People without a right hand need a bionic prosthetic arm for daily wear. They need to hold a cup or bag, point, and pick up small things between thumb and index finger. Two muscle signals control it: one effort closes the hand, the other opens it. The wrist may be fixed.

A small prosthetics workshop will make 50 a year, each to a scan of its wearer. It prints its own plastic parts. Its printers can't run elastomers, and moulds are ruled out because every arm differs.

The reference wearer's limb ends 150 mm short of the wrist. It measures 190 mm round at 18 mm from its end, 250 mm at 75 mm and 275 mm at 105 mm. The muscle signals are found at 75 mm, on opposite sides. The wearer's own 25 mm strap holds the arm on. Limbs change, so whatever touches the limb must be replaceable. It, the hand and the battery must each come off without soldering. The arm is black and meets sweat and sun.

| Need | Target |
|---|---|
| Whole arm | 800 g at most |
| Wrist to longest fingertip | 210 mm at most |
| Palm without thumb | 100 mm wide, 70 mm deep at most |
| Wrapped grip | 0.5 kg, held without power |
| Thumb-to-index pinch | 3 N at least |
| Full closing | 1.5 s at most |
| Push on the palm (a door) | 100 N |
| Backward knock on a fingertip | 20 N, no damage |
| Supply | 11.1 V nominal, 13 W at most at that voltage |
| Day on one charge | 8 h, 400 grips |
| Shell in a parked car | 60 °C |
| Charging | unit to IEC 60601-1; no path from charger to skin |

## Design

**What a day's wear asks**

Three loads size the arm. A 0.5 kg object may hang on a single finger, 49 mm from its base: 4.9 N x 49 mm = 240 N mm. A door push of 100 N lands 45 mm beyond the wrist and bends everything behind it. A 20 N knock on the longest fingertip, 99 mm from its knuckle, puts 2.0 N m on that joint. Pointing and pinching need digits that move independently, which rules out one motor for the whole hand.

**Five motors inside a palm**

The motors could sit in the forearm, but the battery needs the space between limb and wrist. The cords would also cross the wrist, and the hand couldn't come off without untying them. So each digit gets its own linear actuator in the palm: a PQ12 with 63:1 gearing, a 20 mm stroke and a built-in potentiometer. Its case is 36.5 x 21.5 x 15 mm.

Laid flat, four cases take 86 mm before any walls. With walls and clearance that nearly fills the 100 mm limit, and a rounded palm can't hold them. On edge at 16.5 mm pitch they take 64.5 mm. The thumb's actuator lies flat beneath them, across the heel. This costs depth: the hand is about 59 mm thick with its cover.

**Fourteen joints without pins**

Pinned knuckles would be much stiffer sideways. They would also need fourteen pins, separate springs for a relaxed pose, and printed ears that take every sideways blow. I choose webs of polyurethane rubber sheet, 1.5 mm thick, which are hinge and spring in one. Printing hand and hinges together in elastomer would save the bonding, but these printers can't do it.

A flat web at a 75° finger joint would stretch by 0.75 x 1.31 / 3 = 33% at its surface. I therefore hot-form the finger webs to 60% of their travel. The base web then bends 45° at most from rest, and strains 0.75 x 0.785 / 2.84 = 21%. The thumb's webs have 4 mm between bonds and can stay flat: 0.75 x 1.22 / 4 = 23%.

Each web is a U. Two straps at the digit's edges resist twist, and the sensor's lead passes between them. Barbed tongues snap into toothed slots and are bonded there.

**A cord that pulls both ways**

A 0.7 mm braided Vectran cord closes each finger. Its guide points lie 9.4, 5.4 and 2.0 mm from the three axes, so a full curl of 75, 75 and 40° takes 11.4 + 6.6 + 1.3 = 19.3 mm. The rod gives 19.5 mm, in 19.5 / 15 = 1.3 s unloaded.

At rest the cord's lever at the base is 9.1 mm, so the hanging 0.5 kg asks 240 / 9.1 = 26 N. With about 8% lost to friction the actuator must pull 29 N, against 30 N working and 45 N peak. In holding, friction helps: about 24 N reaches the screw, which holds 25 N unpowered.

A formed web doesn't straighten its finger. A second strand therefore runs from the rod round a steel pin and along the finger's back, 3.2 mm behind the webs. The base web's straps give 40 x 9 x 1.5³ / 12 / 2.84 = 36 N mm/rad, so straightening that joint takes 36 x 0.785 / 3.2 = 9 N.

For the backward knock, a heel behind each of a finger's webs stops the straight joint, and the rod's end bears on the palm. The cord becomes a check strap about 12 mm in front of the heel: 20 x 99 / 12 = 165 N. The cord is rated at 900 N and I estimate the knot at 360 N. A straight finger's screw carries none of it. A bent finger's rod stands clear of the palm: even at half the reach its screw sees 20 x 50 / 9.1 = 110 N, against a 45 N peak.

**The thumb as a post**

If thumb and index finger closed on each other freely, the softer one would give way. The thumb instead goes to the stops of both its joints first, and the index finger then closes on it to 54%. The thumb's two joints take 6.7 + 6.8 = 13.5 mm of its 14 mm stroke, in 0.9 s. Their webs need about 7 and 4 N of cord pull. At 30 N of cord I estimate 4 N between the pads.

**From limb to wrist**

A shell shaped straight on the limb would have to be remade whenever the limb changes. I separate the two: a cup made to the scan sits inside a forearm socket with a 3 mm wall. A channel-shaped cradle joins cup to wrist and carries the battery. Fins on the cup pass side load to the socket. The rim has two eyes for the strap; the smaller, 32 x 12 mm, still passes 25 mm webbing.

The hand plugs into the wrist band with a keyed 40 mm spigot, 12 mm deep, held by three M3 screws. Four M3 screws clamp band and socket to the cradle. The door push tips the band about its edge with 100 x 76 = 7,600 N mm. With two screws 34 mm from that edge and two at 14 mm, the far ones see 96 N each.

**Prints that bear a hot car**

At 50 arms, each to a scan, every structural piece is filament printed. PLA holds its shape for good only to about 50 °C, which a black shell passes. PETG bears about 70 °C, so all prints are PETG.

Layers decide how pieces stand. Finger segments stand on their roots, so that slots and channels run upright. The cradle lies on its front, so that pull runs along the layers. The palm lies on its flat back. Palm and digits are to get a skin of polyurethane rubber paint for grip, which the model still lacks. Webs, pads and gasket are cut from sheet.

**Power that never meets the skin**

The pack is an 11.1 V, 1 Ah lithium polymer battery between two foam pads, under a lid that bears on the cradle alone. A two-pole changeover switch joins it either to the hand or to the charging socket. No other lead joins those two, so the charger has no way to the electrodes. The charger is a medical unit outside the arm. The programming port lies under the closed cover, out of reach on a worn arm.

**Leads and board**

One FR4 board, 54 x 48 mm and wider at the wrist, lies between two trays under the back cover. The fingers' flat cables run straight to sockets in line with their actuators. Two power cores and two shielded electrode leads pass through the cradle's head to one eight-pole plug in the band. A force-sensing film lies under each fingertip's pad.

**Order of assembly and service**

The wrist connector goes into the palm first, then the thumb's actuator, then the four above it. Digits are built outward from the palm; cords are threaded, drawn taut with the rod out, and knotted under the tips. Trays, board and cover close the hand. Cup and cradle slide into the socket from the elbow, and the band clamps them. Battery, lid and hatch follow, then the hand.

Three screws release the hand, and the hatch gives access to the battery. The cup has one M4 screw, which a key reaches from the elbow through a hole in the foam at the cup's end. Slack in the electrode leads lets the cup be drawn out to its plugs. All have plugs.

**Check against the brief**

- Mass: not shown. I budgeted 670 g; the pieces add up to about 712 g, under 800 g but over my budget, and leads, paint and the board's components come on top. The sliced prints must be weighed.
- Hand size: met, at about 190 mm long, 88 mm wide over the cover's lugs and 59 mm deep, of 210, 100 and 70.
- 0.5 kg grip: met on worked figures when the four fingers share it: 26 / 4 = 7 N a cord, of 25 N. On one finger the unpowered hold depends on the cord's friction, and is to be tested.
- Pinch: 4 N estimated, to be tested.
- Closing: to be tested at 11.1 V, missed on a low battery. The 1.3 s hold without load at 12 V; at 11.1 V it is about 1.4 s, and webs and friction slow it further. At the 10.5 V of a low battery it is 1.5 s even unloaded, so the actuator must be faster or the stroke shorter.
- Door push: to be tested. The most stressed place is the band round the spigot, at an estimated 20 MPa of PETG's 35.
- Backward knock: to be tested on a straight finger, chiefly at the knot. A bent one needs a sprung link that spares the screw, not yet drawn.
- Supply: met at nominal voltage. Five stalled motors and the electronics draw 1.06 A x 11.1 V = 12 W, of 13 W.
- Day's charge: to be tested. Electronics take 0.06 x 8 = 0.48 Ah, and 400 grips, each 3 s of closing and opening at the full 1 A of stall current, 0.33 Ah, of 1 Ah.
- 60 °C: the prints have 10 K in hand. The lithium pack is to be tested, and a dashboard in full sun is too hot for both. An overheated pack can catch fire, so its cells are bought to a rating of 60 °C when fully charged, and the wearer's instructions must open with a warning never to leave the arm on a dashboard. With no margin the hazard stays open; the pack needs cells of a higher rating.
- Charging: met by the wiring, with a charger to the standard.
- Strap, replaceable cup and solder-free removal: met. The socket's rim also lies against the skin, and changing it means stripping the forearm.
- Sun: not shown. Vectran weakens in ultraviolet light and lies bare at the joints, so it needs an opaque sheath.
- Two signals: the electrodes sit at 75 mm, but how one closing effort selects fist, point or pinch must be worked out.
- Sweat: to be tested. An O-ring and grommets on the cup and a gasket under the hatch protect the forearm; the hand and its board aren't sealed. The board therefore gets a protective lacquer on all but its contacts, which makes it harder to repair.

Two further weaknesses remain to be cured. The webs let a relaxed fingertip move sideways by an estimated 10 mm per newton; their straps must be wider. And they are bonded in, which ties each piece to the next from the palm to every tip, so a single torn web means a new palm and five new digits. The tongues need clamps that unscrew, and the webs a life test: 400 grips a day are 146,000 a year.

design.py (build123d, millimetres) builds the pieces and their assembly, and ends with product, the parts list, where each made piece names the folder of its shop programs. Its other words: bodies: what moves as one, the first standing still; joins: how the copies of a body hold; joints: a tree, each at 0 in the pose drawn; stops: copies that meet at the end of a range; couples: gears, screws, belts and cables; cables: drawn only; order: each copy with the way it comes from, and how far; show: about six seconds of the product at work; stands: false if it is held, hung or bolted down; mounted: what a wall, door or bench holds; in_place: wound, tied or threaded where it sits; yearly: how many are made in a year; spec: the ratings, loads, sizes and flows of such a product; drives: what moves each axis; tools: tool points with their payload. Part 1 of 3:

FILE: design.py
import functools
import math
from bisect import bisect
from collections import namedtuple
from itertools import accumulate

from build123d import *


# The fixed pieces share one origin, the middle of the seam between hand and wrist band. z runs toward the fingers, x toward the thumb, and the palm faces -y.
WRIST_Z = 306
PLAY = 0.2  # a side, between printed pieces
LEAD_IN = 0.5
M3_CLEAR, M3_HEAD, M3_SINK, M3_INSERT, INSERT_L = 3.4, 6.2, 6.72, 4, 6
M2_CLEAR, M2_INSERT, M2_INSERT_L = 2.4, 3, 4
M4_CLEAR, M4_HEAD, M4_INSERT, M4_INSERT_L = 4.5, 9, 5, 8

# Sculpted bodies are lofted through rows: z, x from, x to, y front, y back, fullness in front, fullness behind (2 is an ellipse), y of the widest line.

# Forearm and wrist band
ARM = [(-310, -52, 55, -45, 45, 2.1, 2.1, 0), (-255, -51.5, 55, -45, 45, 2.1, 2.1, 0), (-210, -49, 52.5, -43, 43, 2.1, 2.1, 0),
       (-165, -44.5, 47.5, -39, 39, 2.1, 2.1, 0), (-105, -36.5, 40, -33, 33, 2.1, 2.1, 0), (-62, -29.5, 32, -26.5, 26.5, 2.2, 2.2, 0),
       (-31, -27, 29, -24, 24, 2.3, 2.3, 0), (-14, -27.5, 29.5, -24, 24, 2.3, 2.3, 0), (0, -30.5, 30.5, -24, 24, 2.3, 2.3, 0)]
SOCKET_WALL, ELBOW_X, RIM_R = 3, 2, 1
RIM = [(-2, -266), (10, -282), (22, -293), (37, -302), (52, -306), (68, -304), (82, -296), (93, -285), (106, -289), (122, -292), (148, -283),
       (180, -272), (215, -273), (245, -278), (275, -286), (300, -287), (322, -282), (342, -268)]  # trim line: degrees from +x, z
LOOPS = [(47, -284, 40, 32), (124, -270, 32, 12)]  # the eyes of the strap loops: degrees from +x, z, width, height
BAND_L, BAND_FLOOR, BAND_ROOM_D, FLANGE_T = 31, 4, 37, 6  # floor, room and flange
SEAM = 0.4  # the broken edge that marks the band's two seams
BAND_SCREWS = [(x, y) for x in (-10, 10) for y in (-10, 10)]

# Wrist connector
SPIGOT_D, SPIGOT_L, CABLE_BORE, KEY_W, KEY_H = 40, 12, 15, 4, 2
WRIST_SCREWS, WRIST_SCREW_Z, WRIST_SEAT_R = (45, 90, 135), -6, 22
BLOCK_FRONT, BLOCK_W, BLOCK_BACK_W, BLOCK_H, LUG_H, LUG_T, HARNESS_W, HARNESS_Z = -12, 51, 38, 10.3, 12, 8.3, 9, 2.5

# Palm
PALM = [(0, -30.5, 30.5, -24, 24, 2.3, 2.3, 0), (6, -34, 34, -25.5, 26, 2.6, 2.8, 1), (12, -36.5, 39, -27.5, 28, 3, 3.4, 1),
        (19, -38.5, 41, -28.5, 28, 3.3, 3.6, 1), (28, -40, 39, -28.5, 28, 3.4, 3.6, 1), (38, -41, 36.5, -27.5, 28, 3.5, 3.6, 1),
        (50, -41.5, 34.5, -25, 28, 3.5, 3.6, 0), (60, -41.5, 34.5, -22.5, 26, 3.2, 3.6, 1), (72, -40.5, 35.5, -19.5, 23, 3, 3.6, 3),
        (84, -40.5, 37, -15, 18, 3.2, 3.8, 3), (98, -41.5, 38, -7, 13.3, 3.4, 4, 4)]
RELIEF = [(5, 57, 21, 15, 9.5), (29, 20, 11, 13, -3), (35, 41, 6, 12, -8), (-26, 25, 11, 17, -2.5)]  # hollow, thumb's ball, the edge over the mound, little finger's ball: x, z, half width, half length, depth
BALL_FLAT, BALL_FLAT_D = ((28, -22.6, 10.5), (4, -6, -6.5)), 5  # the round flat on the thumb's ball: where it lies and which way it faces
SPLIT_Y = 13.5  # the flat back of the palm, which carries trays and cover
HEEL_SCREWS, HEEL_SEAT_Y = [(-21.5, 8), (21.5, 8)], -20.5

# Back cover
COVER = [(0, -32.5, 33, 9, 24, 2, 2.4, 15), (6, -37, 37.5, 9, 25, 2, 2.7, 15), (13, -41, 40, 9, 27, 2, 2.8, 15), (29, -45, 39, 9, 29.5, 2, 2.7, 15),
         (45, -44.5, 36.5, 9, 30, 2, 2.8, 15), (64, -42, 35, 9, 28, 2, 3, 15), (75, -40, 34.5, 8, 25, 2, 3.3, 14), (81, -38.5, 34.5, 7, 21, 2, 3.2, 13),
         (84, -35, 31, 6, 15, 2, 3, 11)]
COVER_ROOM = [(2, -26, 26, 5, 22.3, 2, 2.5, 12), (7, -30.5, 30.5, 5, 23.2, 2, 2.9, 12), (14, -35.3, 33, 5, 25, 2, 3.3, 12), (29, -38, 33, 5, 27.3, 2, 3.4, 12),
              (45, -38.5, 32.5, 5, 27.8, 2, 3.3, 12), (64, -37.5, 32, 5, 26, 2, 3.4, 12), (74, -36.5, 32, 5, 23.2, 2, 3.5, 12), (79, -35.5, 31.5, 5, 20, 2, 3.4, 12)]
COVER_LUGS, LUG_Y = [(-44, 29, 11), (-38.8, 11, 6)], (14.2, 18.5)  # two lugs on its little finger's side: x, z, length
WRIST_END_SCREWS, KNUCKLE_END_SCREWS = [(-14, 5.5), (14, 5.5)], [(-18.5, 71), (14.5, 71)]
COVER_SCREWS, COVER_SEAT_Y, BOSS_D = WRIST_END_SCREWS + KNUCKLE_END_SCREWS, 20.5, 8.4

# The thumb's webs are flat and open it by themselves; they strain 23% at most.
GAP = 1  # from a joint's axis to the faces beside its web
WEB_T, BRIDGE, BARB, WEB_PLAY, LIP = 1.5, 2.5, 0.5, 0.1, 0.3
HEEL_Y, HEEL_W = 1.5, 14  # behind the webs of the fingers and of the thumb's root a heel reaches across the gap, and stops the joint when it is straight
BORE, MOUTH_D, MOUTH_L = 1.4, 2.2, 2.5  # the channels of tendons and leads, and the flared mouths of the closing strand's
LEAD_Y, RETURN_Y = 2.2, 3.2  # a sensor's lead passes a web's bridge at LEAD_Y, and a tendon's opening strand crosses a joint RETURN_Y behind its web
GUIDE_D, GUIDE_BORE, GUIDE_L = 2.4, 1.2, 3  # a polished ceramic guide lines the palm's five mouths, where the whole stroke slides through
CORD_D, KNOT_D, KNOT_L, KNOT_Y, KNOT_Z = 0.7, 2.4, 5.5, 2.9, 8.8  # the cord, its knot, and the floor of the knot's pocket under a fingertip
SENSOR_D, SENSOR_T, PAD_D, PAD_T = 5, 0.3, 5, 1
PAD_TILT, PAD_BACK, PAD_Y = 40, 2.7, -4.5  # a finger's pad lies sunk in the slope of its tip, PAD_BACK from the end
# reach: degrees; width, strap: the web and each of its straps; free: from the axis to the bond; embed: the bonded length; bridge: 1 if that lies beyond the joint, -1 before it;
# arm: from the axis to the closing strand's mouths; lead: from the middle to the sensor's lead.
# In the pinch the tendon's arms (9, 5.2, 1.9) are near the ratio of the pad's levers, so that the squeeze hardly changes the finger's pose. A full curl takes 19.3 of cord.
Hinge = namedtuple("Hinge", "name reach width strap free embed bridge arm lead")
HINGES = (Hinge("base", 75, 12.5, 4.5, 1.5, 7, -1, 9.4, 0), Hinge("middle", 75, 11, 3.25, 1.5, 6, -1, 5.4, 0), Hinge("end", 40, 10, 2.4, 1.25, 5, 1, 1.8, 1.1))
CLOSED = 0.6  # how far the relaxed fingers stand closed
KNUCKLE_Y, FINGER_CLEAR = 8, 13
KNUCKLE_ROOM = {"index": (3, 9), "middle": (4, 4), "ring": (2.5, 4), "little": (9, 1.5)}  # how far the palm's notch runs past each side of a finger
Finger = namedtuple("Finger", "x z fan yaw tilt lengths curls width side")  # side: where its sensor's lead runs
FINGERS = {"index": Finger(27.5, 90.5, 8, 2.5, 1, (46, 23.5, 21), (27, 13, 0), 17.5, 1),
           "middle": Finger(7, 94.5, 3, 7.5, -9, (49, 27, 23), (24, 9, 0), 17.5, 1),
           "ring": Finger(-15, 94, -0.5, 15.5, -11, (41.5, 23.5, 22), (19, -2, 0), 16, -1),
           "little": Finger(-33, 92.5, 2, 18.5, -10, (32, 20, 21), (13, -5, 0), 15.5, -1)}
# The three segments of a finger: share of its length, share of the finger's width, y of the pad, y of the back, fullness behind. The last ends in a dome
SEGMENTS = [[(0, 1.02, -11, 4.8, 2.8), (0.2, 0.99, -11.3, 4.9, 2.7), (0.55, 0.87, -9.8, 4.9, 2.3), (0.82, 0.89, -9.4, 5, 2.2), (1, 0.9, -9, 4.9, 2.2)],
            [(0, 0.9, -9, 4.9, 2.2), (0.33, 0.89, -9.2, 4.9, 2.2), (0.7, 0.84, -8.4, 4.9, 2.2), (1, 0.83, -7.8, 4.8, 2.2)],
            [(0, 0.83, -7.8, 4.8, 2.2), (0.45, 0.81, -7.9, 4.5, 2.2), (1, 0.7, -7.3, 3, 2)]]
DOME_L = 6.5

# The thumb and the axis of its base lean toward the palm side. Fully closed it stands on the stops of both its joints, as a post in the index finger's plane, and their pads meet face to face
THUMB_BASE = Pos(35.6, -8.5, 30) * Rot(0, 78, 0) * Rot(0, 0, 21) * Rot(-19, 0, 0)
THUMB_END = Pos(59.6, -8.7, 42.1) * Rot(0, 52, 0) * Rot(0, 0, -90) * Rot(0, 14.5, 0) * Rot(0, 0, 24)
THUMB_HINGES = (Hinge("base", 70, 26, 6, 2, 5, 1, 5.8, 3.5), Hinge("end", 60, 12, 4.4, 2, 5, 1, 6.8, 0))  # a full curl takes 13.5 of cord
THUMB_LEANS, THUMB_FLARE, THUMB_SIDE = ((18, 52), (8, 52)), 22, -1  # the faces of its two notches, and the gap behind the second, degrees; the side of its sensor's lead
PINCH = {"index": 0.542, "thumb": 1}  # how far they are closed when their pads meet
# The mound's broad front is the face of the first notch; it runs in under the palm's edge, which hides the web
MOUND = [(0, -18.5, 18.5, -10, 4.5, 3, 4, 0.5), (6, -18.5, 16, -13, 4.5, 2.8, 3.5, -2), (12, -17.5, 12.5, -15, 4.5, 2.6, 3, -5),
         (18, -15, 9.5, -15.5, 4, 2.5, 2.6, -7), (24, -10, 7, -15.5, 3.5, 2.6, 2.4, -7.5), (32, -6, 3, -15, 2, 2.6, 2.4, -8)]
MOUND_ROOM, MOUND_BEND = 5.2, (-3.5, -3.2, 11.5)  # behind the web, the depth of the mound's recess in the palm's side; the bend of its tendon
THUMB = [(0, -8.5, 8.5, -6, 12.5, 2.8, 2.4, 3), (7.5, -9, 9, -6.3, 12.5, 2.6, 2.4, 3), (16.5, -9, 9, -7.5, 12.5, 2.4, 2.4, 2.5), (25.5, -9, 9, -7, 12.5, 2.4, 2.4, 2.5),
         (34.5, -8.5, 8.5, -5.2, 11.5, 2.4, 2.4, 3), (42.5, -9, 9, -3.7, 12, 2.4, 2.4, 4), (48.5, -9, 9, -6.2, 9.5, 2.4, 2.4, 1.5), (55.5, -8.5, 8.5, -6.8, 7, 2.4, 2.4, 0),
         (60, -7, 7, -5, 5.6, 2.3, 2.3, 0.3), (63.5, -4.5, 4.5, -3.2, 4.2, 2.2, 2.2, 0.5), (65, -1, 1, 0, 1.6, 2, 2, 0.8)]
THUMB_PAD, THUMB_KNOT = Pos(-2.2, 0.4, 63.3) * Rot(4, -25, 0), Pos(2, 1.5, 40) * Rot(0, -90, 0)

# PQ12 linear actuators and their places in the palm
CASE_L, CASE_W, CASE_T, CASE_R = 36.5, 21.5, 15, 4
ROD_D, ROD_L, ROD_EDGE, EYE_D, EYE_PITCH, EYE_END, TAB_T = 6, 31, 6, 3, 42, 2.75, 3
STROKE, THUMB_STROKE, FLEX_Y, FLEX_PITCH = 19.5, 14, -7, 1  # a finger's rod meets the end of its lane 0.5 before its own 20 run out
ACTUATOR_PITCH, ACTUATOR_X, ACTUATOR_Z = 16.5, 22.75, 16
ACTUATOR_FLOOR = SPLIT_Y - PLAY - CASE_W
ACTUATOR_Y = ACTUATOR_FLOOR + ROD_EDGE  # the rods lie on the palm side, in line with their tendons, and the flat cables leave behind them
ACTUATORS = {name: Pos(ACTUATOR_X - k * ACTUATOR_PITCH, ACTUATOR_Y, ACTUATOR_Z) * Rot(0, 0, 180) for k, name in enumerate(FINGERS)}
ACTUATORS["thumb"] = Plane((-27.5, ACTUATOR_FLOOR - PLAY - CASE_T / 2, 29.5), x_dir=(0, 1, 0), z_dir=(1, 0, 0)).location
LANE_W, GALLERY_X, GALLERY_FLOOR, GALLERY_Z = 7, (-34, 33), 3, (75.5, 79.5)
LANE_END = ACTUATOR_Z + EYE_PITCH + STROKE
THUMB_LANE_L = EYE_PITCH + THUMB_STROKE + 1.5  # its rod gives way until the gap behind the thumb has shut
PIN_D, PIN_L, PIN_Y, PIN_Z = 4, 12, 10.3, 56  # a finger's opening strand runs back from the rod's eye and round a steel pin across its lane, so that the rod pulls it as it goes out
THROAT = (-0.5, 3)  # the cord leaves a lane between these distances from the rod's axis, and the rod's tip bears on the wall beside it

# Control board and its trays
BOARD_W, BOARD_L, BOARD_T, BOARD_R, BOARD_Z = 54, 48, 1.2, 1, 42
EARS_X, EARS_L = (-33.4, 29.4), 8  # it is wider at the wrist, where a socket stands in line with each finger's actuator
TRAY_T, LEDGE_H, LEDGE_W, CLIP_T = 1.5, 1, 2, 1.4
BOARD_Y = SPLIT_Y + TRAY_T + LEDGE_H
TRAY_TOP = BOARD_Y + BOARD_T
TRAY = [(23.5, 2.4), (31.2, 13), (31.2, 67), (22, 74.8), (-26, 74.8), (-35.2, 69), (-35.2, 17), (-23.5, 2.4)]
TRAY_SLOTS, TRAY_SLOT_Z = [(-37, -23), (-14, -6.5), (2.5, 10), (19, 33)], (11.5, 15.8)
THUMB_FLEX_X, THUMB_FLEX_Z = -31, (10.3, 16)  # the thumb's flat cable comes up on edge, beside the little finger's
DOWELS, DOWEL_D, DOWEL_L, DOWEL_SUNK = [(24.3, 8), (-32.6, 66.5)], 2, 12, 6  # they locate both trays and the cover on the palm
TRAY_SCREWS = [(-24.6, 7.3), (-2, 71.5)]  # they keep trays, board and actuators in when the cover is off
CLIPS = [(-27, 28.5), (27, 28.5), (-24, 66), (24, 66)]
BUZZER, SOUND_HOLE = (15.6, 60.6), 2
LAMP, PIPE_D, PIPE_L, PIPE_Y = (24.6, 41.8), 3, 8, 19.3  # a light pipe shows the lamp on the back of the hand
# Sockets: x and z of the mouth, on the board's edge for all but the thumb's drive, and the way that it faces, in degrees from +x toward +z
SOCKETS = {**{f"{name} drive": (ACTUATORS[name].position.X, 18, 270) for name in FINGERS},
           "thumb drive": (-20.2, 30.5, 270), "power": (-27, 46.2, 180), "flexor": (-27, 54.2, 180), "extensor": (-27, 61.1, 180),
           "index grip": (7, 66, 90), "middle grip": (1, 66, 90), "ring grip": (-5, 66, 90), "little grip": (-11, 66, 90),
           "thumb grip": (27, 35.3, 0), "usb": (27, 52, 0)}
USB_W = 11.5  # room for the widest micro-B plug, 10.6

# Battery and cradle. The battery leans with the socket's front wall, and BAY is its middle
BATTERY_W, BATTERY_T, BATTERY_L = 30, 21, 70
BAY = Pos(0, -4.6, -85.5) * Rot(-5, 0, 0)
CRADLE_TOP, CRADLE_END, CRADLE_BACK, CRADLE_WALL, CRADLE_FOOT, NECK_D = -BAND_L - FLANGE_T, -140, 14, 2, 10, 20
BAY_PLAY = 0.5
CRADLE_HALF = BATTERY_W / 2 + BAY_PLAY + CRADLE_WALL
# The pack floats between two pads of soft open-cell foam that cover its faces and press with 4 kPa; swollen by 2, it squeezes them to half, at 7 kPa
BATTERY_PAD, BATTERY_PAD_T, PAD_SQUEEZE = (28, 68), 4, 1
BAY_TOP = BATTERY_T / 2 + BATTERY_PAD_T - PAD_SQUEEZE
BAY_FLOOR, BAY_SIDE, BAY_END = -BAY_TOP, 1, BATTERY_L / 2 + BAY_PLAY
LID_T, HOOK_W, HOOK_L, HOOK_DROP, POST_W, LID_SLIDE = 2.4, 20, 3, 1, 8, 4  # the lid hooks under the cradle's head and is screwed to a post at its foot
LID_SCREW = Pos(0, BAY_TOP, -BAY_END - POST_W / 2) * Rot(-90, 0, 0)
BAY_FRONT = BAY_FLOOR - CRADLE_WALL
PASS_Z, PASS_W, PASS_H = -43.5, 11.5, 7  # the way of the harness and its plugs through the cradle's head
TIE_W, TIE_T, TIE_LOOP, EYE_T = 2.5, 1, (3.2, 5), 1.5
TIE_X = CRADLE_HALF + TIE_T + 0.3
TIES = {side: Pos(side * TIE_X, -6.5, -20) * Rot(0, 0, 90 - 90 * side) for side in (-1, 1)}

# The switch panel is a hatch in the socket's back, over the battery. Its flat underside, SEAT, squeezes a gasket all round the opening.
# Its controls lie sunk in a well, whose floor is PANEL and which drains to both sides
HATCH_W, HATCH_L, HATCH_R, HATCH_LEDGE, LEDGE_DEPTH, HEAD_SUNK = 37, 109, 4, 15, 10.2, 0.3
HATCH_SCREW_Z = (-141.5, -42)
SEAT = Pos(0, 23.3, -92.5) * Rot(-84, 0, 0)
GASKET_L, GASKET_W, GASKET_R, GASKET_T, GASKET_SQUEEZE, SHELF_T = 91, 3, 4, 3, 1, 2
REBATE = GASKET_T - GASKET_SQUEEZE
PANEL_T, WELL_W, WELL_Y, DRAIN_W = 2, 25, (6.5, 41.5), 3
PANEL = SEAT * Pos(0, 0, PANEL_T)
SWITCH_CUT, SWITCH_BEZEL, SWITCH_TABS, JACK_D, JACK_FLANGE, JACK_MOUTH = (19, 12.7), (21, 15), (7, 6), 8, 11, 5.6
ROCKER = [(-8.3, 2), (8.3, 2), (8.3, 5), (0, 3.1), (-8.3, 3.1)]
BOOT_T, BOOT_LIP, CAP_T, SEAL_SHARE = 0.5, 1, 1, 0.8  # the switch's bezel and the jack's flange squeeze the boot's lip and the cap's ring to that share
SWITCH, JACK = PANEL * Pos(0, 17, BOOT_LIP * SEAL_SHARE), PANEL * Pos(0, 33.5, CAP_T * SEAL_SHARE)
HOLDER_W, HOLDER_T, HOLDER_L, BLADE_X = 15, 7, 14, 4
HOLDER = SEAT * Pos(6, 1, -HOLDER_T / 2) * Rot(0, 90, 0) * Rot(0, 0, 90)  # the fuse's holder lies flat under the hatch, inside the gasket

# In-line connectors: across, thick, length of each half, length of the nose. Battery and harness plug in under the panel, the hand inside the band
Pair = namedtuple("Pair", "width thick length nose")
BATTERY_PAIR, PANEL_PAIR, WRIST_PAIR, ELECTRODE_PAIR = Pair(12, 5.2, 10, 5), Pair(10.2, 5.2, 10, 5), Pair(10, 6, 7, 4), Pair(4, 2.8, 5, 3)  # MR30, XT30, DF11, SH
BATTERY_PLUG, PANEL_PLUG = SEAT * Pos(0, -14, -BATTERY_PAIR.thick / 2), SEAT * Pos(0, -26, -PANEL_PAIR.thick / 2) * Rot(0, 0, 180)
WRIST_PLUG = Pos(0, 0, -18)

CUP = [(-250, -45.5, 49, -40.6, 40.6, 2.1, 2.1, 0), (-240, -40.5, 44.2, -40.5, 40.5, 2.3, 2.3, 0), (-225, -38.5, 42.3, -40.1, 40.1, 2.4, 2.4, 0), (-210, -37.4, 41, -38.8, 38.8, 2.35, 2.35, 0),
       (-190, -35, 38.2, -36.3, 36.3, 2.2, 2.2, 0), (-168, -31, 34, -32, 32, 2, 2, 0), (-153, -26, 27.5, -26.3, 26.3, 2, 2, 0), (CRADLE_END, -18, 18, -18, 18, 2, 2, 0)]
CUP_ROOM = [(-257, -46.6, 50.1, -40.1, 40.1, 2.1, 2.1, 0), (-250, -43.2, 46.7, -38.6, 38.6, 2.1, 2.1, 0), (-240, -38.4, 42.1, -38.5, 38.5, 2.3, 2.3, 0), (-225, -36.5, 40.3, -38.1, 38.1, 2.4, 2.4, 0),
            (-210, -35.4, 39, -36.8, 36.8, 2.35, 2.35, 0), (-190, -33, 36.2, -34.3, 34.3, 2.2, 2.2, 0), (-168, -29, 32, -30, 30, 2, 2, 0), (-153, -23.7, 25.2, -24, 24, 2, 2, 0),
            (CRADLE_END - 4, -18, 18, -18, 18, 2, 2, 0)]
CUP_MOUTH, SEAL_Z, SEAL_D, GROOVE_W, GROOVE_DEPTH = -256, -252, 2, 2.6, 1.6  # an O-ring in its collar, squeezed 20%, keeps sweat out of the shell
CUP_FLOOR, END_PAD_D, END_PAD_T, KEY_HOLE = CUP_ROOM[-1][0], 35, 6, 5
FIN_T, FIN_L, FIN_PLAY = 3, 30, 0.3
ELECTRODE_L, ELECTRODE_W, ELECTRODE_T, FOAM_T, PAD_R, POCKET_WALL = 27, 18, 6, 2, 3, 1.6
ELECTRODES = {name: Plane((ELBOW_X - PLAY + side * 43.2, 0, -225), x_dir=(0, -side, 0), z_dir=(-side, 0, 0)).location * Rot(4, 0, 0) for name, side in (("flexor", -1), ("extensor", 1))}
GROMMET_HOLE, GROMMET_D, GROMMET_L, ELECTRODE_LEAD = 5.2, 5.8, 4, 1.6  # the hole passes the electrode's plug, and a slit grommet shuts it
GROMMET = Pos(0, ELECTRODE_L / 2 + 6, 1) * Rot(-90, 0, 0)  # its outer end, from the electrode

UP = (Align.CENTER, Align.CENTER, Align.MIN)
DOWN = (Align.CENTER, Align.CENTER, Align.MAX)


# ---------------------------------------------------------------- lofts

def row_at(rows, at, spans=None):
    """The row at a place between the given ones, on curves that pass through them and never overshoot."""
    spans = spans or [row[0] for row in rows]
    k = min(max(bisect(spans, at) - 1, 0), len(rows) - 2)
    rate = lambda i: [(b - a) / (spans[i + 1] - spans[i]) for a, b in zip(rows[i], rows[i + 1])]
    slope = lambda i: [2 * p * q / (p + q) if p * q > 0 else 0 for p, q in zip(rate(max(i - 1, 0)), rate(min(i, len(rows) - 2)))]
    h = spans[k + 1] - spans[k]
    t = (at - spans[k]) / h
    return [(1 + 2 * t) * (1 - t) ** 2 * a + t * (1 - t) ** 2 * h * p + t * t * (3 - 2 * t) * b + t * t * (t - 1) * h * q
            for a, b, p, q in zip(rows[k], rows[k + 1], slope(k), slope(k + 1))]


def spaced(rows, count):
    """Rows at even steps along the outline."""
    spans = [0, *accumulate(math.hypot(b[0] - a[0], max(abs(v - u) for u, v in zip(a[1:5], b[1:5]))) for a, b in zip(rows, rows[1:]))]
    return [row_at(rows, spans[-1] * k / (count - 1), spans) for k in range(count)]


def section(row, count, wall=0, relief=(), seam=90):
    """The outline of a row as one closed spline through count points, less a wall, with hollows and balls on its front."""
    z, x0, x1, y0, y1, front, back, mid = row
    fine = []
    for degrees in range(seam, seam + 361):
        c, s = math.cos(math.radians(degrees)), math.sin(math.radians(degrees))
        n, deep = (back, y1 - mid - wall) if s > 0 else (front, mid - y0 - wall)
        r = (abs(c) ** n + abs(s) ** n) ** (-1 / n)
        x = (x0 + x1) / 2 + ((x1 - x0) / 2 - wall) * r * c
        sunk = sum(depth * math.exp(-((x - u) / a) ** 2 - ((z - v) / b) ** 2) for u, v, a, b, depth in relief)
        fine.append(Vector(x, mid + deep * r * s + sunk * min(r * s, 0) ** 2, z))
    run = [0, *accumulate((b - a).length for a, b in zip(fine, fine[1:]))]
    spots = [(bisect(run, s := run[-1] * k / count) - 1, s) for k in range(count)]
    points = [fine[i] + (fine[i + 1] - fine[i]) * ((s - run[i]) / (run[i + 1] - run[i])) for i, s in spots]
    return Face(Wire([Edge.make_spline(points, periodic=True, parameters=list(range(count + 1)))]))


def arm_sections(z0, z1, count, wall=0):
    return [section(row_at(ARM, z0 + (z1 - z0) * k / (count - 1)), 24, wall) for k in range(count)]


def crown(z, depth=0):
    """A place on the middle of the forearm's back, facing outward."""
    below, here, above = (row_at(ARM, z + step)[4] for step in (-1, 0, 1))
    return facing((0, here, z), (0, 2, below - above)) * Pos(0, 0, -depth)


# ---------------------------------------------------------------- features that many pieces have

def spot(place, x=0, y=0, z=0):
    return (place * Pos(x, y, z)).position


def facing(point, way):
    """A place whose z points along way."""
    return Plane(point, z_dir=way).location


def level(y):
    """A sketch plane across the hand at y, in which points are (x, z); its normal is -y."""
    return Plane.XZ.offset(-y)


def block(xs, ys, zs, mode=Mode.ADD, at=Location()):
    with Locations(at * Pos(sum(xs) / 2, sum(ys) / 2, sum(zs) / 2)):
        Box(abs(xs[1] - xs[0]), abs(ys[1] - ys[0]), abs(zs[1] - zs[0]), mode=mode)


def channel(points, d, past=1.0):
    """A round passage through points, run out past its ends; past may be a pair, for its start and its end."""
    before, beyond = past if isinstance(past, tuple) else (past, past)
    runs = [before, *[d / 4] * (len(points) - 2), beyond]
    for a, b, before, beyond in zip(points, points[1:], runs, runs[1:]):
        a, b = Vector(a), Vector(b)
        with Locations(facing(a, b - a) * Pos(0, 0, -before)):
            Cylinder(d / 2, before + (b - a).length + beyond, align=UP, mode=Mode.SUBTRACT)


def insert_hole(place, d=M3_INSERT, length=INSERT_L):
    """The hole of a heat-set insert, 1.5 deeper than it is."""
    with Locations(place * Pos(0, 0, 1)):
        Cylinder(d / 2, length + 2.5, align=DOWN, mode=Mode.SUBTRACT)


def screw_hole(seat, length):
    """An M3 clearance hole under a head's seat, counterbored out to the surface."""
    with Locations(seat):
        Cylinder(M3_CLEAR / 2, length, align=DOWN, mode=Mode.SUBTRACT)
        Cylinder(M3_HEAD / 2, 12, align=UP, mode=Mode.SUBTRACT)


def funnel(place, d):
    """The lead-in at the mouth of a bore."""
    with Locations(place):
        Cone(d / 2 - LEAD_IN, d / 2 + LEAD_IN, 2 * LEAD_IN, align=DOWN, mode=Mode.SUBTRACT)


# ---------------------------------------------------------------- flexure joints
# A joint's place: x is its axis, z runs along the web toward the tip, and the digit closes toward -y. side is 1 for the piece beyond it, -1 for the one before.

def notch(joint, side, lean, lane=(-30, 30), clear=0, heel=0, flare=0, mode=Mode.SUBTRACT):
    """Trims a piece back from a joint: leaning in front of the web, and behind it square, flared or to a heel of that depth. With clear, the cut follows the closed finger from that depth on."""
    k, closed = math.tan(math.radians(lean)), math.radians(2 * lean)
    back = [(heel, -GAP), (HEEL_Y, -GAP), (HEEL_Y, GAP)] if heel else [(30, GAP + (30 - HEEL_Y) * math.tan(math.radians(flare))), (HEEL_Y, GAP)]
    front = [(-clear, clear * k), (-clear - 30 * math.sin(closed), clear * k - 30 * math.cos(closed))] if clear else [(-40, 40 * k)]
    with BuildSketch(Plane(joint * Plane.YZ.offset(lane[0]).location)) as wedge:
        Polygon(*[(y, side * z) for y, z in [*back, (-GAP / k, GAP), *front, (front[-1][0], -30), (back[0][0], -30)]][::side], align=None)
    extrude(wedge.sketch, amount=lane[1] - lane[0], dir=joint.x_axis.direction, mode=mode)


def tongue_edge(hinge):
    """One edge of a web's tongue, as (x, depth): a waist, a barb that catches behind a tooth of the slot, and a lead-in."""
    half, embed = hinge.width / 2, hinge.embed
    return [(half, 0), (half, embed / 6), (half - BARB, embed / 2), (half, embed / 2), (half, embed * 3 / 4), (half - BARB, embed)]


def both_edges(edge):
    return edge + [(-x, z) for x, z in edge[::-1]]


def bridge_z(hinge):
    """From a joint's axis to where the bridge of its web begins."""
    return hinge.bridge * (hinge.free + hinge.embed - BRIDGE)


def web_slot(joint, side, hinge):
    """The toothed slot that a web's bridge snaps into and is bonded in, or the two for its straps. The lips flare, to lead the tongue in and let the web bend clear of the bond."""
    edge = [(hinge.width / 2 + WEB_PLAY, GAP - PLAY), *((x + WEB_PLAY, hinge.free + depth) for x, depth in tongue_edge(hinge)[1:])]
    half, land = WEB_T / 2 + WEB_PLAY, hinge.width / 2 - hinge.strap - WEB_PLAY
    with BuildPart(mode=Mode.PRIVATE) as slots:
        for plane, outline, reach in ((Plane.XZ, edge, half), (Plane.YZ, [(half + LIP, GAP - PLAY), (half + LIP, GAP), (half, hinge.free)], edge[0][0])):
            with BuildSketch(plane) as slot:
                Polygon(*[(x, side * z) for x, z in both_edges(outline)][::side], align=None)
            extrude(slot.sketch, amount=reach, both=True)
        if side != hinge.bridge:
            Box(2 * land, 30, 30, mode=Mode.SUBTRACT)
    add(joint * slots.part, mode=Mode.SUBTRACT)


def mouths(name, joint, side, hinge, lean=None):
    """Where the channels open in the face of a notch: the tendon's in front of the web, and the lead's on the web's neutral line, where its length doesn't change."""
    lean = math.radians(lean or hinge.reach / 2)
    return (spot(joint, 0, -hinge.arm * math.cos(lean), side * max(GAP, hinge.arm * math.sin(lean))),
            spot(joint, lead_side(name) * hinge.lead, 0, side * GAP))


def along(length, curl, s):
    """The place at s along a segment that curls toward the palm."""
    turn = math.radians(curl) * s / length
    return Pos(0, -s * math.sin(turn / 2), s * math.cos(turn / 2)) * Rot(math.degrees(turn), 0, 0)


@functools.cache
def finger_places(name):
    """For each joint of a finger: its place on the piece before, and the place of the segment beyond."""
    f = FINGERS[name]
    joint, places = Pos(f.x, KNUCKLE_Y, f.z) * Rot(0, f.fan, 0) * Rot(0, 0, f.yaw) * Rot(f.tilt, 0, 0), []
    for hinge, length, curl in zip(HINGES, f.lengths, f.curls):
        places.append((joint, joint * Rot(hinge.reach * CLOSED, 0, 0)))
        joint = places[-1][1] * along(length, curl, length)
    return places


def lead_side(name):
    return THUMB_SIDE if name == "thumb" else FINGERS[name].side


def past_bridge(name, joint, hinge):
    """Where a sensor's lead comes to lie beside the bridge of a web: in front of it in a finger, behind it in the thumb."""
    return spot(joint, lead_side(name) * hinge.lead, LEAD_Y if name == "thumb" else -LEAD_Y, bridge_z(hinge))


def lead_groove(name, joint, hinge):
    """Beside a bridge the lead's channel is open to the slot, so that no feather edge stands between them."""
    x, half = lead_side(name) * hinge.lead, BORE / 2 - PLAY
    block((x - half, x + half), (0, past_bridge(name, Location(), hinge).Y), (bridge_z(hinge) - hinge.bridge, bridge_z(hinge) + hinge.bridge * BRIDGE), Mode.SUBTRACT, joint)


def pad_place(name):
    return THUMB_PAD if name == "thumb" else Pos(0, PAD_Y, FINGERS[name].lengths[2] - PAD_BACK) * Rot(90 - PAD_TILT, 0, 0)


def knot_place(name):
    """The floor of the knot's pocket in a digit's tip, facing outward."""
    return THUMB_KNOT if name == "thumb" else Pos(0, KNOT_Y, KNOT_Z) * Rot(90, 0, 0)


def segment_ways(name, k):
    """The lines of the closing strand, the sensor's lead and the opening strand through a segment of a finger. In the tip both strands end at the knot, and the lead passes beside it."""
    f, (tendon, lead), back = FINGERS[name], mouths(name, Location(), 1, HINGES[k]), Vector(0, RETURN_Y, GAP)
    if k == 2:
        knot = knot_place(name) * Pos(0, -KNOT_D / 2)
        return [tendon, spot(knot, z=KNOT_L - CORD_D)], [lead, Vector(f.side * 2.6, -3.8, 5), Vector(f.side * 2.8, -3.8, KNOT_Z + 2), spot(pad_place(name), f.side * 1.2, -0.8)], [back, spot(knot, z=CORD_D + PLAY)]
    middle, joint = (along(f.lengths[k], f.curls[k], f.lengths[k] * share) for share in (0.5, 1))
    ends = mouths(name, joint, -1, HINGES[k + 1])
    past = [past_bridge(name, joint * Pos(0, 0, z), HINGES[1]) for z in (-BRIDGE - 1, 0) if k == 0]
    return [tendon, ends[0]], [lead, *past, ends[1]], [back, *[spot(middle, 0, RETURN_Y)] * (f.curls[k] > 15), spot(joint, *back)]


def lane_end(name):
    return ACTUATORS[name] * Pos(0, 0, THUMB_LANE_L if name == "thumb" else EYE_PITCH + STROKE)


def pin_place(name):
    """The middle of the pin that turns a finger's opening strand; z is its axis."""
    return Pos(ACTUATORS[name].position.X, PIN_Y, PIN_Z) * Rot(0, 90, 0)


def palm_ways(name):
    """The same through the palm, from the actuator's room to the digit's first notch. A finger's closing strand aims at its rod's end at half stroke."""
    if name == "thumb":
        tendon, lead = mouths(name, THUMB_BASE, -1, THUMB_HINGES[0], THUMB_LEANS[0][0])
        return [lane_end(name).position, tendon], [spot(lane_end(name), 5, 3), lead]
    joint = finger_places(name)[0][0]
    (tendon, lead), past, back = mouths(name, joint, -1, HINGES[0]), past_bridge(name, joint, HINGES[0]), spot(joint, 0, RETURN_Y, GAP)
    aim = tendon - spot(lane_end(name), z=-STROKE / 2)
    gallery = Vector((back.X + lane_end(name).position.X) / 2, back.Y, GALLERY_Z[1])
    return [tendon - aim * ((tendon.Z - LANE_END) / aim.Z), tendon], [Vector(gallery.X + 2 * lead_side(name), past.Y, gallery.Z), past, lead], [gallery, back]


def mound_ways():
    """The tendon dives under the face, and the lead passes behind the bridge."""
    end = THUMB_BASE.inverse() * THUMB_END
    tendon, lead = zip(mouths("thumb", Location(), 1, THUMB_HINGES[0], THUMB_LEANS[0][1]), mouths("thumb", end, -1, THUMB_HINGES[1], THUMB_LEANS[1][0]))
    past = past_bridge("thumb", Location(), THUMB_HINGES[0])
    return [tendon[0], Vector(MOUND_BEND), tendon[1]], [lead[0], past, past + (0, 0, BRIDGE + 1), spot(end, z=-8), lead[1]]


def thumb_ways():
    (tendon, lead), past = mouths("thumb", Location(), 1, THUMB_HINGES[1], THUMB_LEANS[1][1]), past_bridge("thumb", Location(), THUMB_HINGES[1])
    return [tendon, spot(THUMB_KNOT, -KNOT_D / 2, 0, THUMB_KNOT.position.X)], [lead, past, past + (0, 0, BRIDGE + 1), Vector(THUMB_SIDE, 5, THUMB_KNOT.position.Z), spot(THUMB_PAD, 0, 1)]


def palm_guide(name):
    """A guide's outer end. It lies in the line of its channel, just under the notch's face."""
    joint, lean = (THUMB_BASE, THUMB_LEANS[0][0]) if name == "thumb" else (finger_places(name)[0][0], HINGES[0].reach / 2)
    inside, mouth = palm_ways(name)[0]
    slant = (mouth - inside).get_angle((joint * Rot(lean, 0, 0)).z_axis.direction)
    return facing(mouth, mouth - inside) * Pos(0, 0, -GUIDE_D / 2 * math.tan(math.radians(slant)) - PLAY / 2)


def flared_mouth(mouth, inside):
    """A channel widens toward a notch, so that the cord bends over no sharp edge."""
    with Locations(facing(mouth, mouth - inside)):
        Cone((BORE - PLAY) / 2, MOUTH_D - (BORE - PLAY) / 2, 2 * MOUTH_L, mode=Mode.SUBTRACT)


def digit_tip(name):
    """The seat of the grip sensor and its pad, and the pocket of the tendon's knot."""
    with Locations(pad_place(name)):
        Cylinder((PAD_D + PLAY) / 2, 5, align=UP, mode=Mode.SUBTRACT)
    with Locations(knot_place(name)):
        Cylinder((KNOT_D + PLAY) / 2, 15, align=UP, mode=Mode.SUBTRACT)


# ---------------------------------------------------------------- digits

def segment_rows(name, k):
    """A segment's rows, with its heel or its dome."""
    f = FINGERS[name]
    length = f.lengths[k] + (-DOME_L if k == 2 else 2 * GAP)
    rows = [(s * length, -w * f.width / 2, w * f.width / 2, y0, y1, 2.1, back, 0.45 * y0 + 0.55 * y1) for s, w, y0, y1, back in SEGMENTS[k]]
    if k == 2:
        _, x0, x1, y0, y1, _, _, mid = rows[-1]
        for degrees in (20, 40, 60, 75, 86):
            out, rise, y = math.cos(math.radians(degrees)), math.sin(math.radians(degrees)), (y0 + y1) / 2
            rows.append((length + DOME_L * rise, x0 * out, x1 * out, y + (y0 - y) * out, y + (y1 - y) * out, 2, 2, y + (mid - y) * out))
    return spaced(rows, 16 if k == 2 else 10)


def finger_segment(name, k):
    length, curl = FINGERS[name].lengths[k], FINGERS[name].curls[k]
    tendon, lead, back = segment_ways(name, k)
    with BuildPart() as segment:
        loft([along(length, curl, row[0]) * section((0, *row[1:]), 16, seam=180) for row in segment_rows(name, k)])
        notch(Location(), 1, HINGES[k].reach / 2)
        web_slot(Location(), 1, HINGES[k])
        if k < 2:
            notch(along(length, curl, length), -1, HINGES[k + 1].reach / 2, heel=30)
            web_slot(along(length, curl, length), -1, HINGES[k + 1])
            flared_mouth(*tendon)
        else:
            digit_tip(name)
            block([x * FINGERS[name].side for x in (PLAY - BORE / 2, BORE)], (-HINGES[k].arm - PLAY, 0), (0, bridge_z(HINGES[k]) + BRIDGE), Mode.SUBTRACT)  # past the bridge, strand and lead run in a groove of the slot
        if k == 0:
            flared_mouth(*tendon[::-1])
            lead_groove(name, along(length, curl, length), HINGES[1])
        channel(tendon, BORE, (2, 1))
        channel(lead, BORE)
        channel(back, BORE)
    return segment.part


def make_index_proximal(): return finger_segment("index", 0)
def make_index_medial(): return finger_segment("index", 1)
def make_index_tip(): return finger_segment("index", 2)
def make_middle_proximal(): return finger_segment("middle", 0)
def make_middle_medial(): return finger_segment("middle", 1)
def make_middle_tip(): return finger_segment("middle", 2)
def make_ring_proximal(): return finger_segment("ring", 0)
def make_ring_medial(): return finger_segment("ring", 1)
def make_ring_tip(): return finger_segment("ring", 2)
def make_little_proximal(): return finger_segment("little", 0)
def make_little_medial(): return finger_segment("little", 1)
def make_little_tip(): return finger_segment("little", 2)


def make_thumb_mound():
    end, (tendon, lead) = THUMB_BASE.inverse() * THUMB_END, mound_ways()
    with BuildPart() as mound:
        loft([section(row, 28) for row in spaced(MOUND, 12)])
        notch(Location(), 1, THUMB_LEANS[0][1])
        notch(end, -1, THUMB_LEANS[1][0], flare=THUMB_FLARE)
        web_slot(Location(), 1, THUMB_HINGES[0])
        web_slot(end, -1, THUMB_HINGES[1])
        lead_groove("thumb", Location(), THUMB_HINGES[0])
        for mouth in tendon[::2]:
            flared_mouth(mouth, tendon[1])
        channel(tendon, BORE)
        channel(lead, BORE)
    return mound.part


def make_thumb():
    tendon, lead = thumb_ways()
    with BuildPart() as thumb:
        loft([section(row, 16, seam=0) for row in spaced(THUMB, 26)])
        notch(Location(), 1, THUMB_LEANS[1][1])
        web_slot(Location(), 1, THUMB_HINGES[1])
        lead_groove("thumb", Location(), THUMB_HINGES[1])
        digit_tip("thumb")
        flared_mouth(*tendon)
        channel(tendon, BORE, (2, 1))
        channel(lead, BORE)
    return thumb.part


def web_radius(hinge, angle):
    return hinge.free / math.tan(math.radians(angle / 2))


def web(hinge, closed):
    """A hinge as it is when free: formed to that share of its reach, or flat."""
    angle = hinge.reach * closed
    with BuildPart() as strip:
        with BuildSketch(Plane.XY.offset(-hinge.free)):
            with GridLocations(hinge.width - hinge.strap, 0, 2, 1):
                Rectangle(hinge.strap, WEB_T)
        if angle:
            revolve(axis=Axis((0, -web_radius(hinge, angle), -hinge.free), (1, 0, 0)), revolution_arc=angle)
        else:
            extrude(amount=2 * hinge.free)
        for side, turn in ((-1, 180), (1, angle)):
            with BuildSketch(Plane(Rot(turn, 0, 0) * Pos(0, 0, hinge.free) * Plane.XZ.location)):
                Polygon(*both_edges(tongue_edge(hinge)), align=None)
                Rectangle(hinge.width - 2 * hinge.strap, 2 * (hinge.embed - BRIDGE * (side == hinge.bridge)), mode=Mode.SUBTRACT)
            extrude(amount=WEB_T / 2, both=True)
    return strip.part


def make_knuckle_web(): return web(HINGES[0], CLOSED)
def make_medial_web(): return web(HINGES[1], CLOSED)
def make_tip_web(): return web(HINGES[2], CLOSED)
def make_thumb_root_web(): return web(THUMB_HINGES[0], 0)
def make_thumb_web(): return web(THUMB_HINGES[1], 0)


def disc(d, thickness):
    with BuildPart() as piece:
        Cylinder(d / 2, thickness, align=UP)
    return piece.part


def make_finger_pad(): return disc(PAD_D, PAD_T)
def make_grip_sensor(): return disc(SENSOR_D, SENSOR_T)


# ---------------------------------------------------------------- palm, wrist connector, trays and cover

def case_outline(plane, play=0):
    """An actuator across its rod: the motor lies beside the lead screw."""
    with BuildSketch(plane) as outline:
        with Locations((0, ROD_EDGE - CASE_W / 2)):
            RectangleRounded(CASE_T + 2 * play, CASE_W, CASE_R)
    return outline.sketch


def connector_plan(play=0):
    front, back = BLOCK_W / 2 + play, BLOCK_BACK_W / 2 + play
    side = [(front, BLOCK_FRONT), (front, BLOCK_FRONT + LUG_T), (back, SPLIT_Y)]
    with BuildSketch() as plan:
        Polygon(*side, *[(-x, y) for x, y in side[::-1]], align=None)
    return plan.sketch

def make_palm():
    cut, half, thumb = Mode.SUBTRACT, CASE_T / 2 + PLAY, ACTUATORS["thumb"]
    xs = [ACTUATORS[name].position.X for name in FINGERS]
    knuckles = {name: finger_places(name)[0][0] for name in FINGERS}
    with BuildPart() as notches:
        for name, f in FINGERS.items():
            lane = (-f.width / 2 - KNUCKLE_ROOM[name][0], f.width / 2 + KNUCKLE_ROOM[name][1])
            notch(knuckles[name], -1, HINGES[0].reach / 2, lane, FINGER_CLEAR, mode=Mode.ADD)
        for knuckle in knuckles.values():  # the heels stay
            block((-HEEL_W / 2, HEEL_W / 2), (HEEL_Y, 12), (-10, GAP), cut, knuckle)
    with BuildPart() as palm:
        loft([section(row, 48, relief=RELIEF) for row in spaced(PALM, 22)])
        split(bisect_by=level(SPLIT_Y), keep=Keep.TOP)
        with Locations(facing(*BALL_FLAT)):
            Cylinder(BALL_FLAT_D / 2, 3, align=UP, mode=cut)

        # Notches and web slots of the five digits
        add(notches.part, mode=cut)
        notch(THUMB_BASE, -1, THUMB_LEANS[0][0], (-20, 25), heel=MOUND_ROOM)
        for name, knuckle in knuckles.items():
            web_slot(knuckle, -1, HINGES[0])
            lead_groove(name, knuckle, HINGES[0])
        web_slot(THUMB_BASE, -1, THUMB_HINGES[0])

        # Four actuators stand on edge, side by side; their front faces take the tendons' pull
        for name, x in zip(FINGERS, xs):
            extrude(case_outline(Plane(ACTUATORS[name] * Pos(0, 0, -PLAY)), PLAY), amount=CASE_L + PLAY, mode=cut)
            block((x - half, x + half), (ACTUATOR_FLOOR + CASE_R, SPLIT_Y), (ACTUATOR_Z - PLAY, ACTUATOR_Z + CASE_L), cut)
            block((x - LANE_W / 2, x + LANE_W / 2), (ACTUATOR_Y, SPLIT_Y), (ACTUATOR_Z + CASE_L, LANE_END), cut)
            channel([(x, ACTUATOR_Y, ACTUATOR_Z + CASE_L), (x, ACTUATOR_Y, LANE_END)], LANE_W, 0)
            with BuildSketch(Plane(pin_place(name) * Pos(0, PIN_D))):  # the pin's bed; the cord's pull keeps it in
                SlotCenterToCenter(2 * PIN_D, PIN_D + PLAY / 2, rotation=90)
            extrude(amount=PIN_L / 2 + PLAY, both=True, mode=cut)
        block(GALLERY_X, (GALLERY_FLOOR, SPLIT_Y), GALLERY_Z, cut)  # gallery of the sensor leads
        block((xs[-1] - 5, xs[0] + half), (ACTUATOR_FLOOR, SPLIT_Y), (BLOCK_H, THUMB_FLEX_Z[1]), cut)  # gallery of the flat cables

        # The thumb's actuator lies flat under them, across the heel
        extrude(case_outline(Plane(thumb * Pos(0, 0, -PLAY))).moved(Pos(0, 0, PLAY)), amount=CASE_L + PLAY, mode=cut)
        extrude(case_outline(Plane(thumb * Pos(0, 0, -PLAY))).moved(Pos(0, 0, -PLAY)), amount=CASE_L + PLAY, mode=cut)
        block((CASE_R - CASE_T / 2, 40), (ROD_EDGE - CASE_W - PLAY, ROD_EDGE + PLAY), (-PLAY, CASE_L), cut, thumb)
        block((-ROD_D / 2 - 0.5, 40), (-LANE_W / 2, ROD_EDGE + PLAY), (CASE_L, THUMB_LANE_L), cut, thumb)
        block((-TAB_T / 2 - 0.5, 40), (-ROD_D / 2 - 0.5, ROD_D / 2 + 0.5), (-2 * EYE_END - 0.5, 0), cut, thumb)
        with BuildSketch(Plane(thumb)):  # way of its flat cable; the corner follows the cable's fold
            Polygon((-3, 0), (-3, -14.5), (1.7, -19.2), (CASE_T / 2 + CASE_R, -19.2), (CASE_T / 2 + CASE_R, 0), align=None)
        extrude(amount=-4.2, mode=cut)
        block((2.5, CASE_T / 2 + CASE_R), (-17.5, 0), (52, 56), cut, thumb)  # way of the thumb sensor's lead

        for name in ACTUATORS:
            guide = palm_guide(name)
            channel([spot(guide, z=-GUIDE_L), guide.position], BORE)
            for way in palm_ways(name)[1:]:
                channel(way, BORE)
            with BuildSketch(Plane(lane_end(name))) as wide:  # a throat keeps the cord off the print
                with Locations((0, -sum(THROAT) / 2)):
                    Rectangle(LANE_W - 1, THROAT[1] - THROAT[0])
            with BuildSketch(Plane(Pos(spot(guide, z=-GUIDE_L - 0.8) - lane_end(name).position) * lane_end(name))) as narrow:
                Rectangle(GUIDE_D - PLAY, GUIDE_D - PLAY)
            loft([wide.sketch, narrow.sketch], ruled=True, mode=cut)
        with Locations(*[palm_guide(name) * Pos(0, 0, -GUIDE_L) for name in ACTUATORS]):
            Cylinder((GUIDE_D + PLAY / 2) / 2, 4 * GUIDE_L, align=UP, mode=cut)

        # The wrist connector goes in from below, and the heel screws draw it against the front of its pocket
        extrude(connector_plan(PLAY), amount=BLOCK_H + PLAY, mode=cut)
        block((-BLOCK_W / 2 - PLAY, BLOCK_W / 2 + PLAY), (BLOCK_FRONT, BLOCK_FRONT + LUG_T), (0, LUG_H + PLAY), cut)
        for x, z in HEEL_SCREWS:
            screw_hole(facing((x, HEEL_SEAT_Y, z), (0, -1, 0)), BLOCK_FRONT - HEEL_SEAT_Y + 1)
        for x, z in KNUCKLE_END_SCREWS:
            insert_hole(facing((x, SPLIT_Y, z), (0, 1, 0)))
        for x, z in TRAY_SCREWS:
            insert_hole(facing((x, SPLIT_Y, z), (0, 1, 0)), M2_INSERT, M2_INSERT_L)
        for x, z in DOWELS:
            with Locations(facing((x, SPLIT_Y, z), (0, 1, 0))):
                CounterSinkHole((DOWEL_D + PLAY / 2) / 2, DOWEL_D / 2 + LIP, DOWEL_SUNK + PLAY / 2, counter_sink_angle=90)
    return palm.part


def radial(angle, r):
    """A place on the wrist spigot's ring of screws, facing outward."""
    return Rot(0, 0, angle) * facing((r, 0, WRIST_SCREW_Z), (1, 0, 0))


def make_wrist_connector():
    with BuildPart() as connector:
        Cylinder(SPIGOT_D / 2, SPIGOT_L, align=DOWN)
        chamfer(connector.edges().sort_by(Axis.Z)[0], 2 * LEAD_IN)
        block((SPIGOT_D / 2 - 1, SPIGOT_D / 2 + KEY_H), (-KEY_W / 2, KEY_W / 2), (2 - SPIGOT_L, 0))
        block((-SPIGOT_D / 2, SPIGOT_D / 2), (SPLIT_Y, SPIGOT_D), (-PLAY, 0), Mode.SUBTRACT)  # the cover slides in over it
        extrude(connector_plan(), amount=BLOCK_H)
        block((-BLOCK_W / 2, BLOCK_W / 2), (BLOCK_FRONT, BLOCK_FRONT + LUG_T), (0, LUG_H))
        chamfer(connector.faces().sort_by(Axis.Z)[-1].edges().sort_by(Axis.Y)[-1], 1.5)  # clear of the actuators' rear eyes
        chamfer(connector.faces().sort_by(Axis.Z)[-1].edges().sort_by(Axis.Y)[0], LEAD_IN)

        # The bore narrows to the harness's slot under the block's top, on which the actuators' rear eyes bear as the fingers open
        Hole(HARNESS_W / 2)
        with Locations((0, 0, HARNESS_Z)):
            Cylinder(CABLE_BORE / 2, HARNESS_Z + SPIGOT_L, align=DOWN, mode=Mode.SUBTRACT)
            Cone(CABLE_BORE / 2, HARNESS_W / 2, (CABLE_BORE - HARNESS_W) / 2, align=UP, mode=Mode.SUBTRACT)
        block((-HARNESS_W / 2, HARNESS_W / 2), (0, SPLIT_Y), (HARNESS_Z, BLOCK_H), Mode.SUBTRACT)
        for x, z in HEEL_SCREWS:
            insert_hole(facing((x, BLOCK_FRONT, z), (0, -1, 0)))
        for x, z in WRIST_END_SCREWS:
            insert_hole(facing((x, SPLIT_Y, z), (0, 1, 0)))
        for angle in WRIST_SCREWS:
            insert_hole(radial(angle, SPIGOT_D / 2 - PLAY))
    return connector.part


def tray_outline(y):
    """What both tray halves share: holes for screws and dowels, slots for the flat cables, notches for the harness and the USB plug."""
    with BuildSketch(level(y)) as outline:
        Polygon(*TRAY, align=None)
        fillet(outline.vertices(), 2)
        with Locations(COVER_SCREWS):
            Circle(M3_CLEAR / 2, mode=Mode.SUBTRACT)
        with Locations(TRAY_SCREWS):
            Circle(M2_CLEAR / 2, mode=Mode.SUBTRACT)
        with Locations(DOWELS):
            Circle((DOWEL_D + PLAY) / 2, mode=Mode.SUBTRACT)
        for x0, x1 in TRAY_SLOTS:
            with Locations(((x0 + x1) / 2, sum(TRAY_SLOT_Z) / 2)):
                RectangleRounded(x1 - x0, TRAY_SLOT_Z[1] - TRAY_SLOT_Z[0], 1, mode=Mode.SUBTRACT)
        RectangleRounded(HARNESS_W + 1, 19, 1, mode=Mode.SUBTRACT)
        with Locations(SOCKETS["usb"][:2]):
            Rectangle(10, USB_W, align=(Align.MIN, Align.CENTER), mode=Mode.SUBTRACT)
    return outline.sketch


def board_corners(play=0):
    """The board's outline as (x, z)."""
    half, z0, z1 = BOARD_W / 2 + play, BOARD_Z - BOARD_L / 2 - play, BOARD_Z + BOARD_L / 2 + play
    left, right, ear = EARS_X[0] - play, EARS_X[1] + play, z0 + EARS_L + 2 * play
    return [(right, z0), (right, ear), (half, ear), (half, z1), (-half, z1), (-half, ear), (left, ear), (left, z0)]


def make_lower_tray():
    """It holds the actuators down and carries the board on a ledge."""
    with BuildPart() as tray:
        extrude(tray_outline(SPLIT_Y + TRAY_T), amount=TRAY_T)
        with BuildSketch(level(BOARD_Y)):
            with Locations((0, BOARD_Z)):
                Rectangle(BOARD_W, BOARD_L)
                with GridLocations((BOARD_W - LEDGE_W) / 2, 0, 2, 1):
                    RectangleRounded((BOARD_W - 3 * LEDGE_W) / 2, BOARD_L - 2 * LEDGE_W, 2, mode=Mode.SUBTRACT)
            with Locations((sum(EARS_X) / 2, BOARD_Z - (BOARD_L - LEDGE_W) / 2)):
                Rectangle(EARS_X[1] - EARS_X[0], LEDGE_W)
        extrude(amount=LEDGE_H)
    return tray.part


def make_upper_tray():
    """A frame round the board, with four clips over its edges."""
    with BuildPart() as tray:
        extrude(tray_outline(TRAY_TOP), amount=LEDGE_H + BOARD_T)
        with BuildSketch(level(TRAY_TOP)):
            Polygon(*board_corners(PLAY), align=None)
        extrude(amount=LEDGE_H + BOARD_T, mode=Mode.SUBTRACT)
        with BuildSketch(level(TRAY_TOP)):
            with Locations(CLIPS):
                RectangleRounded(3, 3, 0.5)
        extrude(amount=-CLIP_T)
    return tray.part


def make_control_board():
    with BuildPart() as board:
        with BuildSketch() as outline:
            Polygon(*[(x, BOARD_Z - z) for x, z in board_corners()[::-1]], align=None)
            fillet(outline.vertices(), BOARD_R)
        extrude(amount=BOARD_T)
    return board.part


def make_back_cover():
    """It has no opening for the USB port, so that no computer can be plugged into an arm that is worn."""
    with BuildPart() as room:
        loft([section(row, 36, seam=270) for row in spaced(COVER_ROOM, 16)])
        for u, v in COVER_SCREWS:  # the bosses that clamp the trays
            with Locations(facing((u, TRAY_TOP, v), (0, 1, 0))):
                Cylinder(BOSS_D / 2, 12, align=UP, mode=Mode.SUBTRACT)
        with Locations(*[facing((u, TRAY_TOP + PLAY, v), (0, 1, 0)) for u, v in DOWELS]):
            Cylinder(DOWEL_D + LIP, 12, align=UP, mode=Mode.SUBTRACT)
        with Locations(*[facing((u, SPLIT_Y, v), (0, 1, 0)) for u, v in TRAY_SCREWS]):  # room for their heads
            Cylinder(M2_CLEAR, TRAY_TOP - SPLIT_Y + 2.4, align=UP)
    with BuildPart() as cover:
        loft([section(row, 40, seam=270) for row in spaced(COVER, 20)])
        split(bisect_by=level(SPLIT_Y), keep=Keep.BOTTOM)
        with BuildSketch(level(LUG_Y[1])):
            for u, v, length in COVER_LUGS:
                with Locations((u, v)):
                    SlotOverall(length, 5, rotation=90 + math.degrees(math.atan(row_at(COVER, v - 0.5)[1] - row_at(COVER, v + 0.5)[1])))
        extrude(amount=LUG_Y[1] - LUG_Y[0])
        add(room.part, mode=Mode.SUBTRACT)
        for u, v in COVER_SCREWS:
            screw_hole(facing((u, COVER_SEAT_Y, v), (0, 1, 0)), COVER_SEAT_Y - TRAY_TOP + 1)
        with Locations(*[facing((u, TRAY_TOP + PLAY, v), (0, -1, 0)) for u, v in DOWELS]):
            Cylinder((DOWEL_D + PLAY) / 2, SPLIT_Y + DOWEL_L - DOWEL_SUNK - TRAY_TOP + PLAY, align=DOWN, mode=Mode.SUBTRACT)
        for (u, v), d in ((BUZZER, SOUND_HOLE), (LAMP, PIPE_D + PLAY / 2)):
            with Locations(facing((u, TRAY_TOP, v), (0, 1, 0))):
                Cylinder(d / 2, 15, align=UP, mode=Mode.SUBTRACT)
    return cover.part


# ---------------------------------------------------------------- forearm

def make_wrist_band():
    floor = BAND_FLOOR - BAND_L
    with BuildPart() as band:
        loft(arm_sections(-BAND_L, 0, 6))
        chamfer(band.faces().filter_by(Plane.XY).edges(), SEAM)
        Cylinder((SPIGOT_D + PLAY) / 2, SPIGOT_L + LEAD_IN, align=DOWN, mode=Mode.SUBTRACT)
        funnel(Location(), SPIGOT_D + PLAY)
        block((0, SPIGOT_D / 2 + KEY_H + PLAY), (-(KEY_W + PLAY) / 2, (KEY_W + PLAY) / 2), (-SPIGOT_L, 0), Mode.SUBTRACT)
        Cylinder(BAND_ROOM_D / 2, -floor, align=DOWN, mode=Mode.SUBTRACT)
        Hole(NECK_D / 2 + PLAY)
        funnel(facing((0, 0, -BAND_L), (0, 0, -1)), NECK_D + 2 * PLAY)
        with Locations(BAND_SCREWS):
            Hole(M3_CLEAR / 2)
        for angle in WRIST_SCREWS:
            screw_hole(radial(angle, WRIST_SEAT_R), 4)
    return band.part


def socket_skin(): return arm_sections(ARM[0][0], -BAND_L, 16)
def socket_room(): return arm_sections(ARM[0][0] - 1, CRADLE_TOP, 16, SOCKET_WALL)


def hatch_outline(play=0):
    with BuildSketch(Plane(SEAT * Pos(0, 0, -play))) as outline:
        RectangleRounded(HATCH_W + 2 * play, HATCH_L + 2 * play, HATCH_R + play)
    return outline.sketch


def gasket_outline(place, grow=0):
    with BuildSketch(Plane(place)) as outline:
        RectangleRounded(HATCH_W + 2 * grow, GASKET_L + 2 * grow, GASKET_R + grow)
    return outline.sketch


def drain():
    """A gutter at the level of the well's floor, out through the hatch and the socket on both sides."""
    block((-40, 40), (WELL_Y[1] - 1 - DRAIN_W, WELL_Y[1] - 1), (0, 12), Mode.SUBTRACT, PANEL)
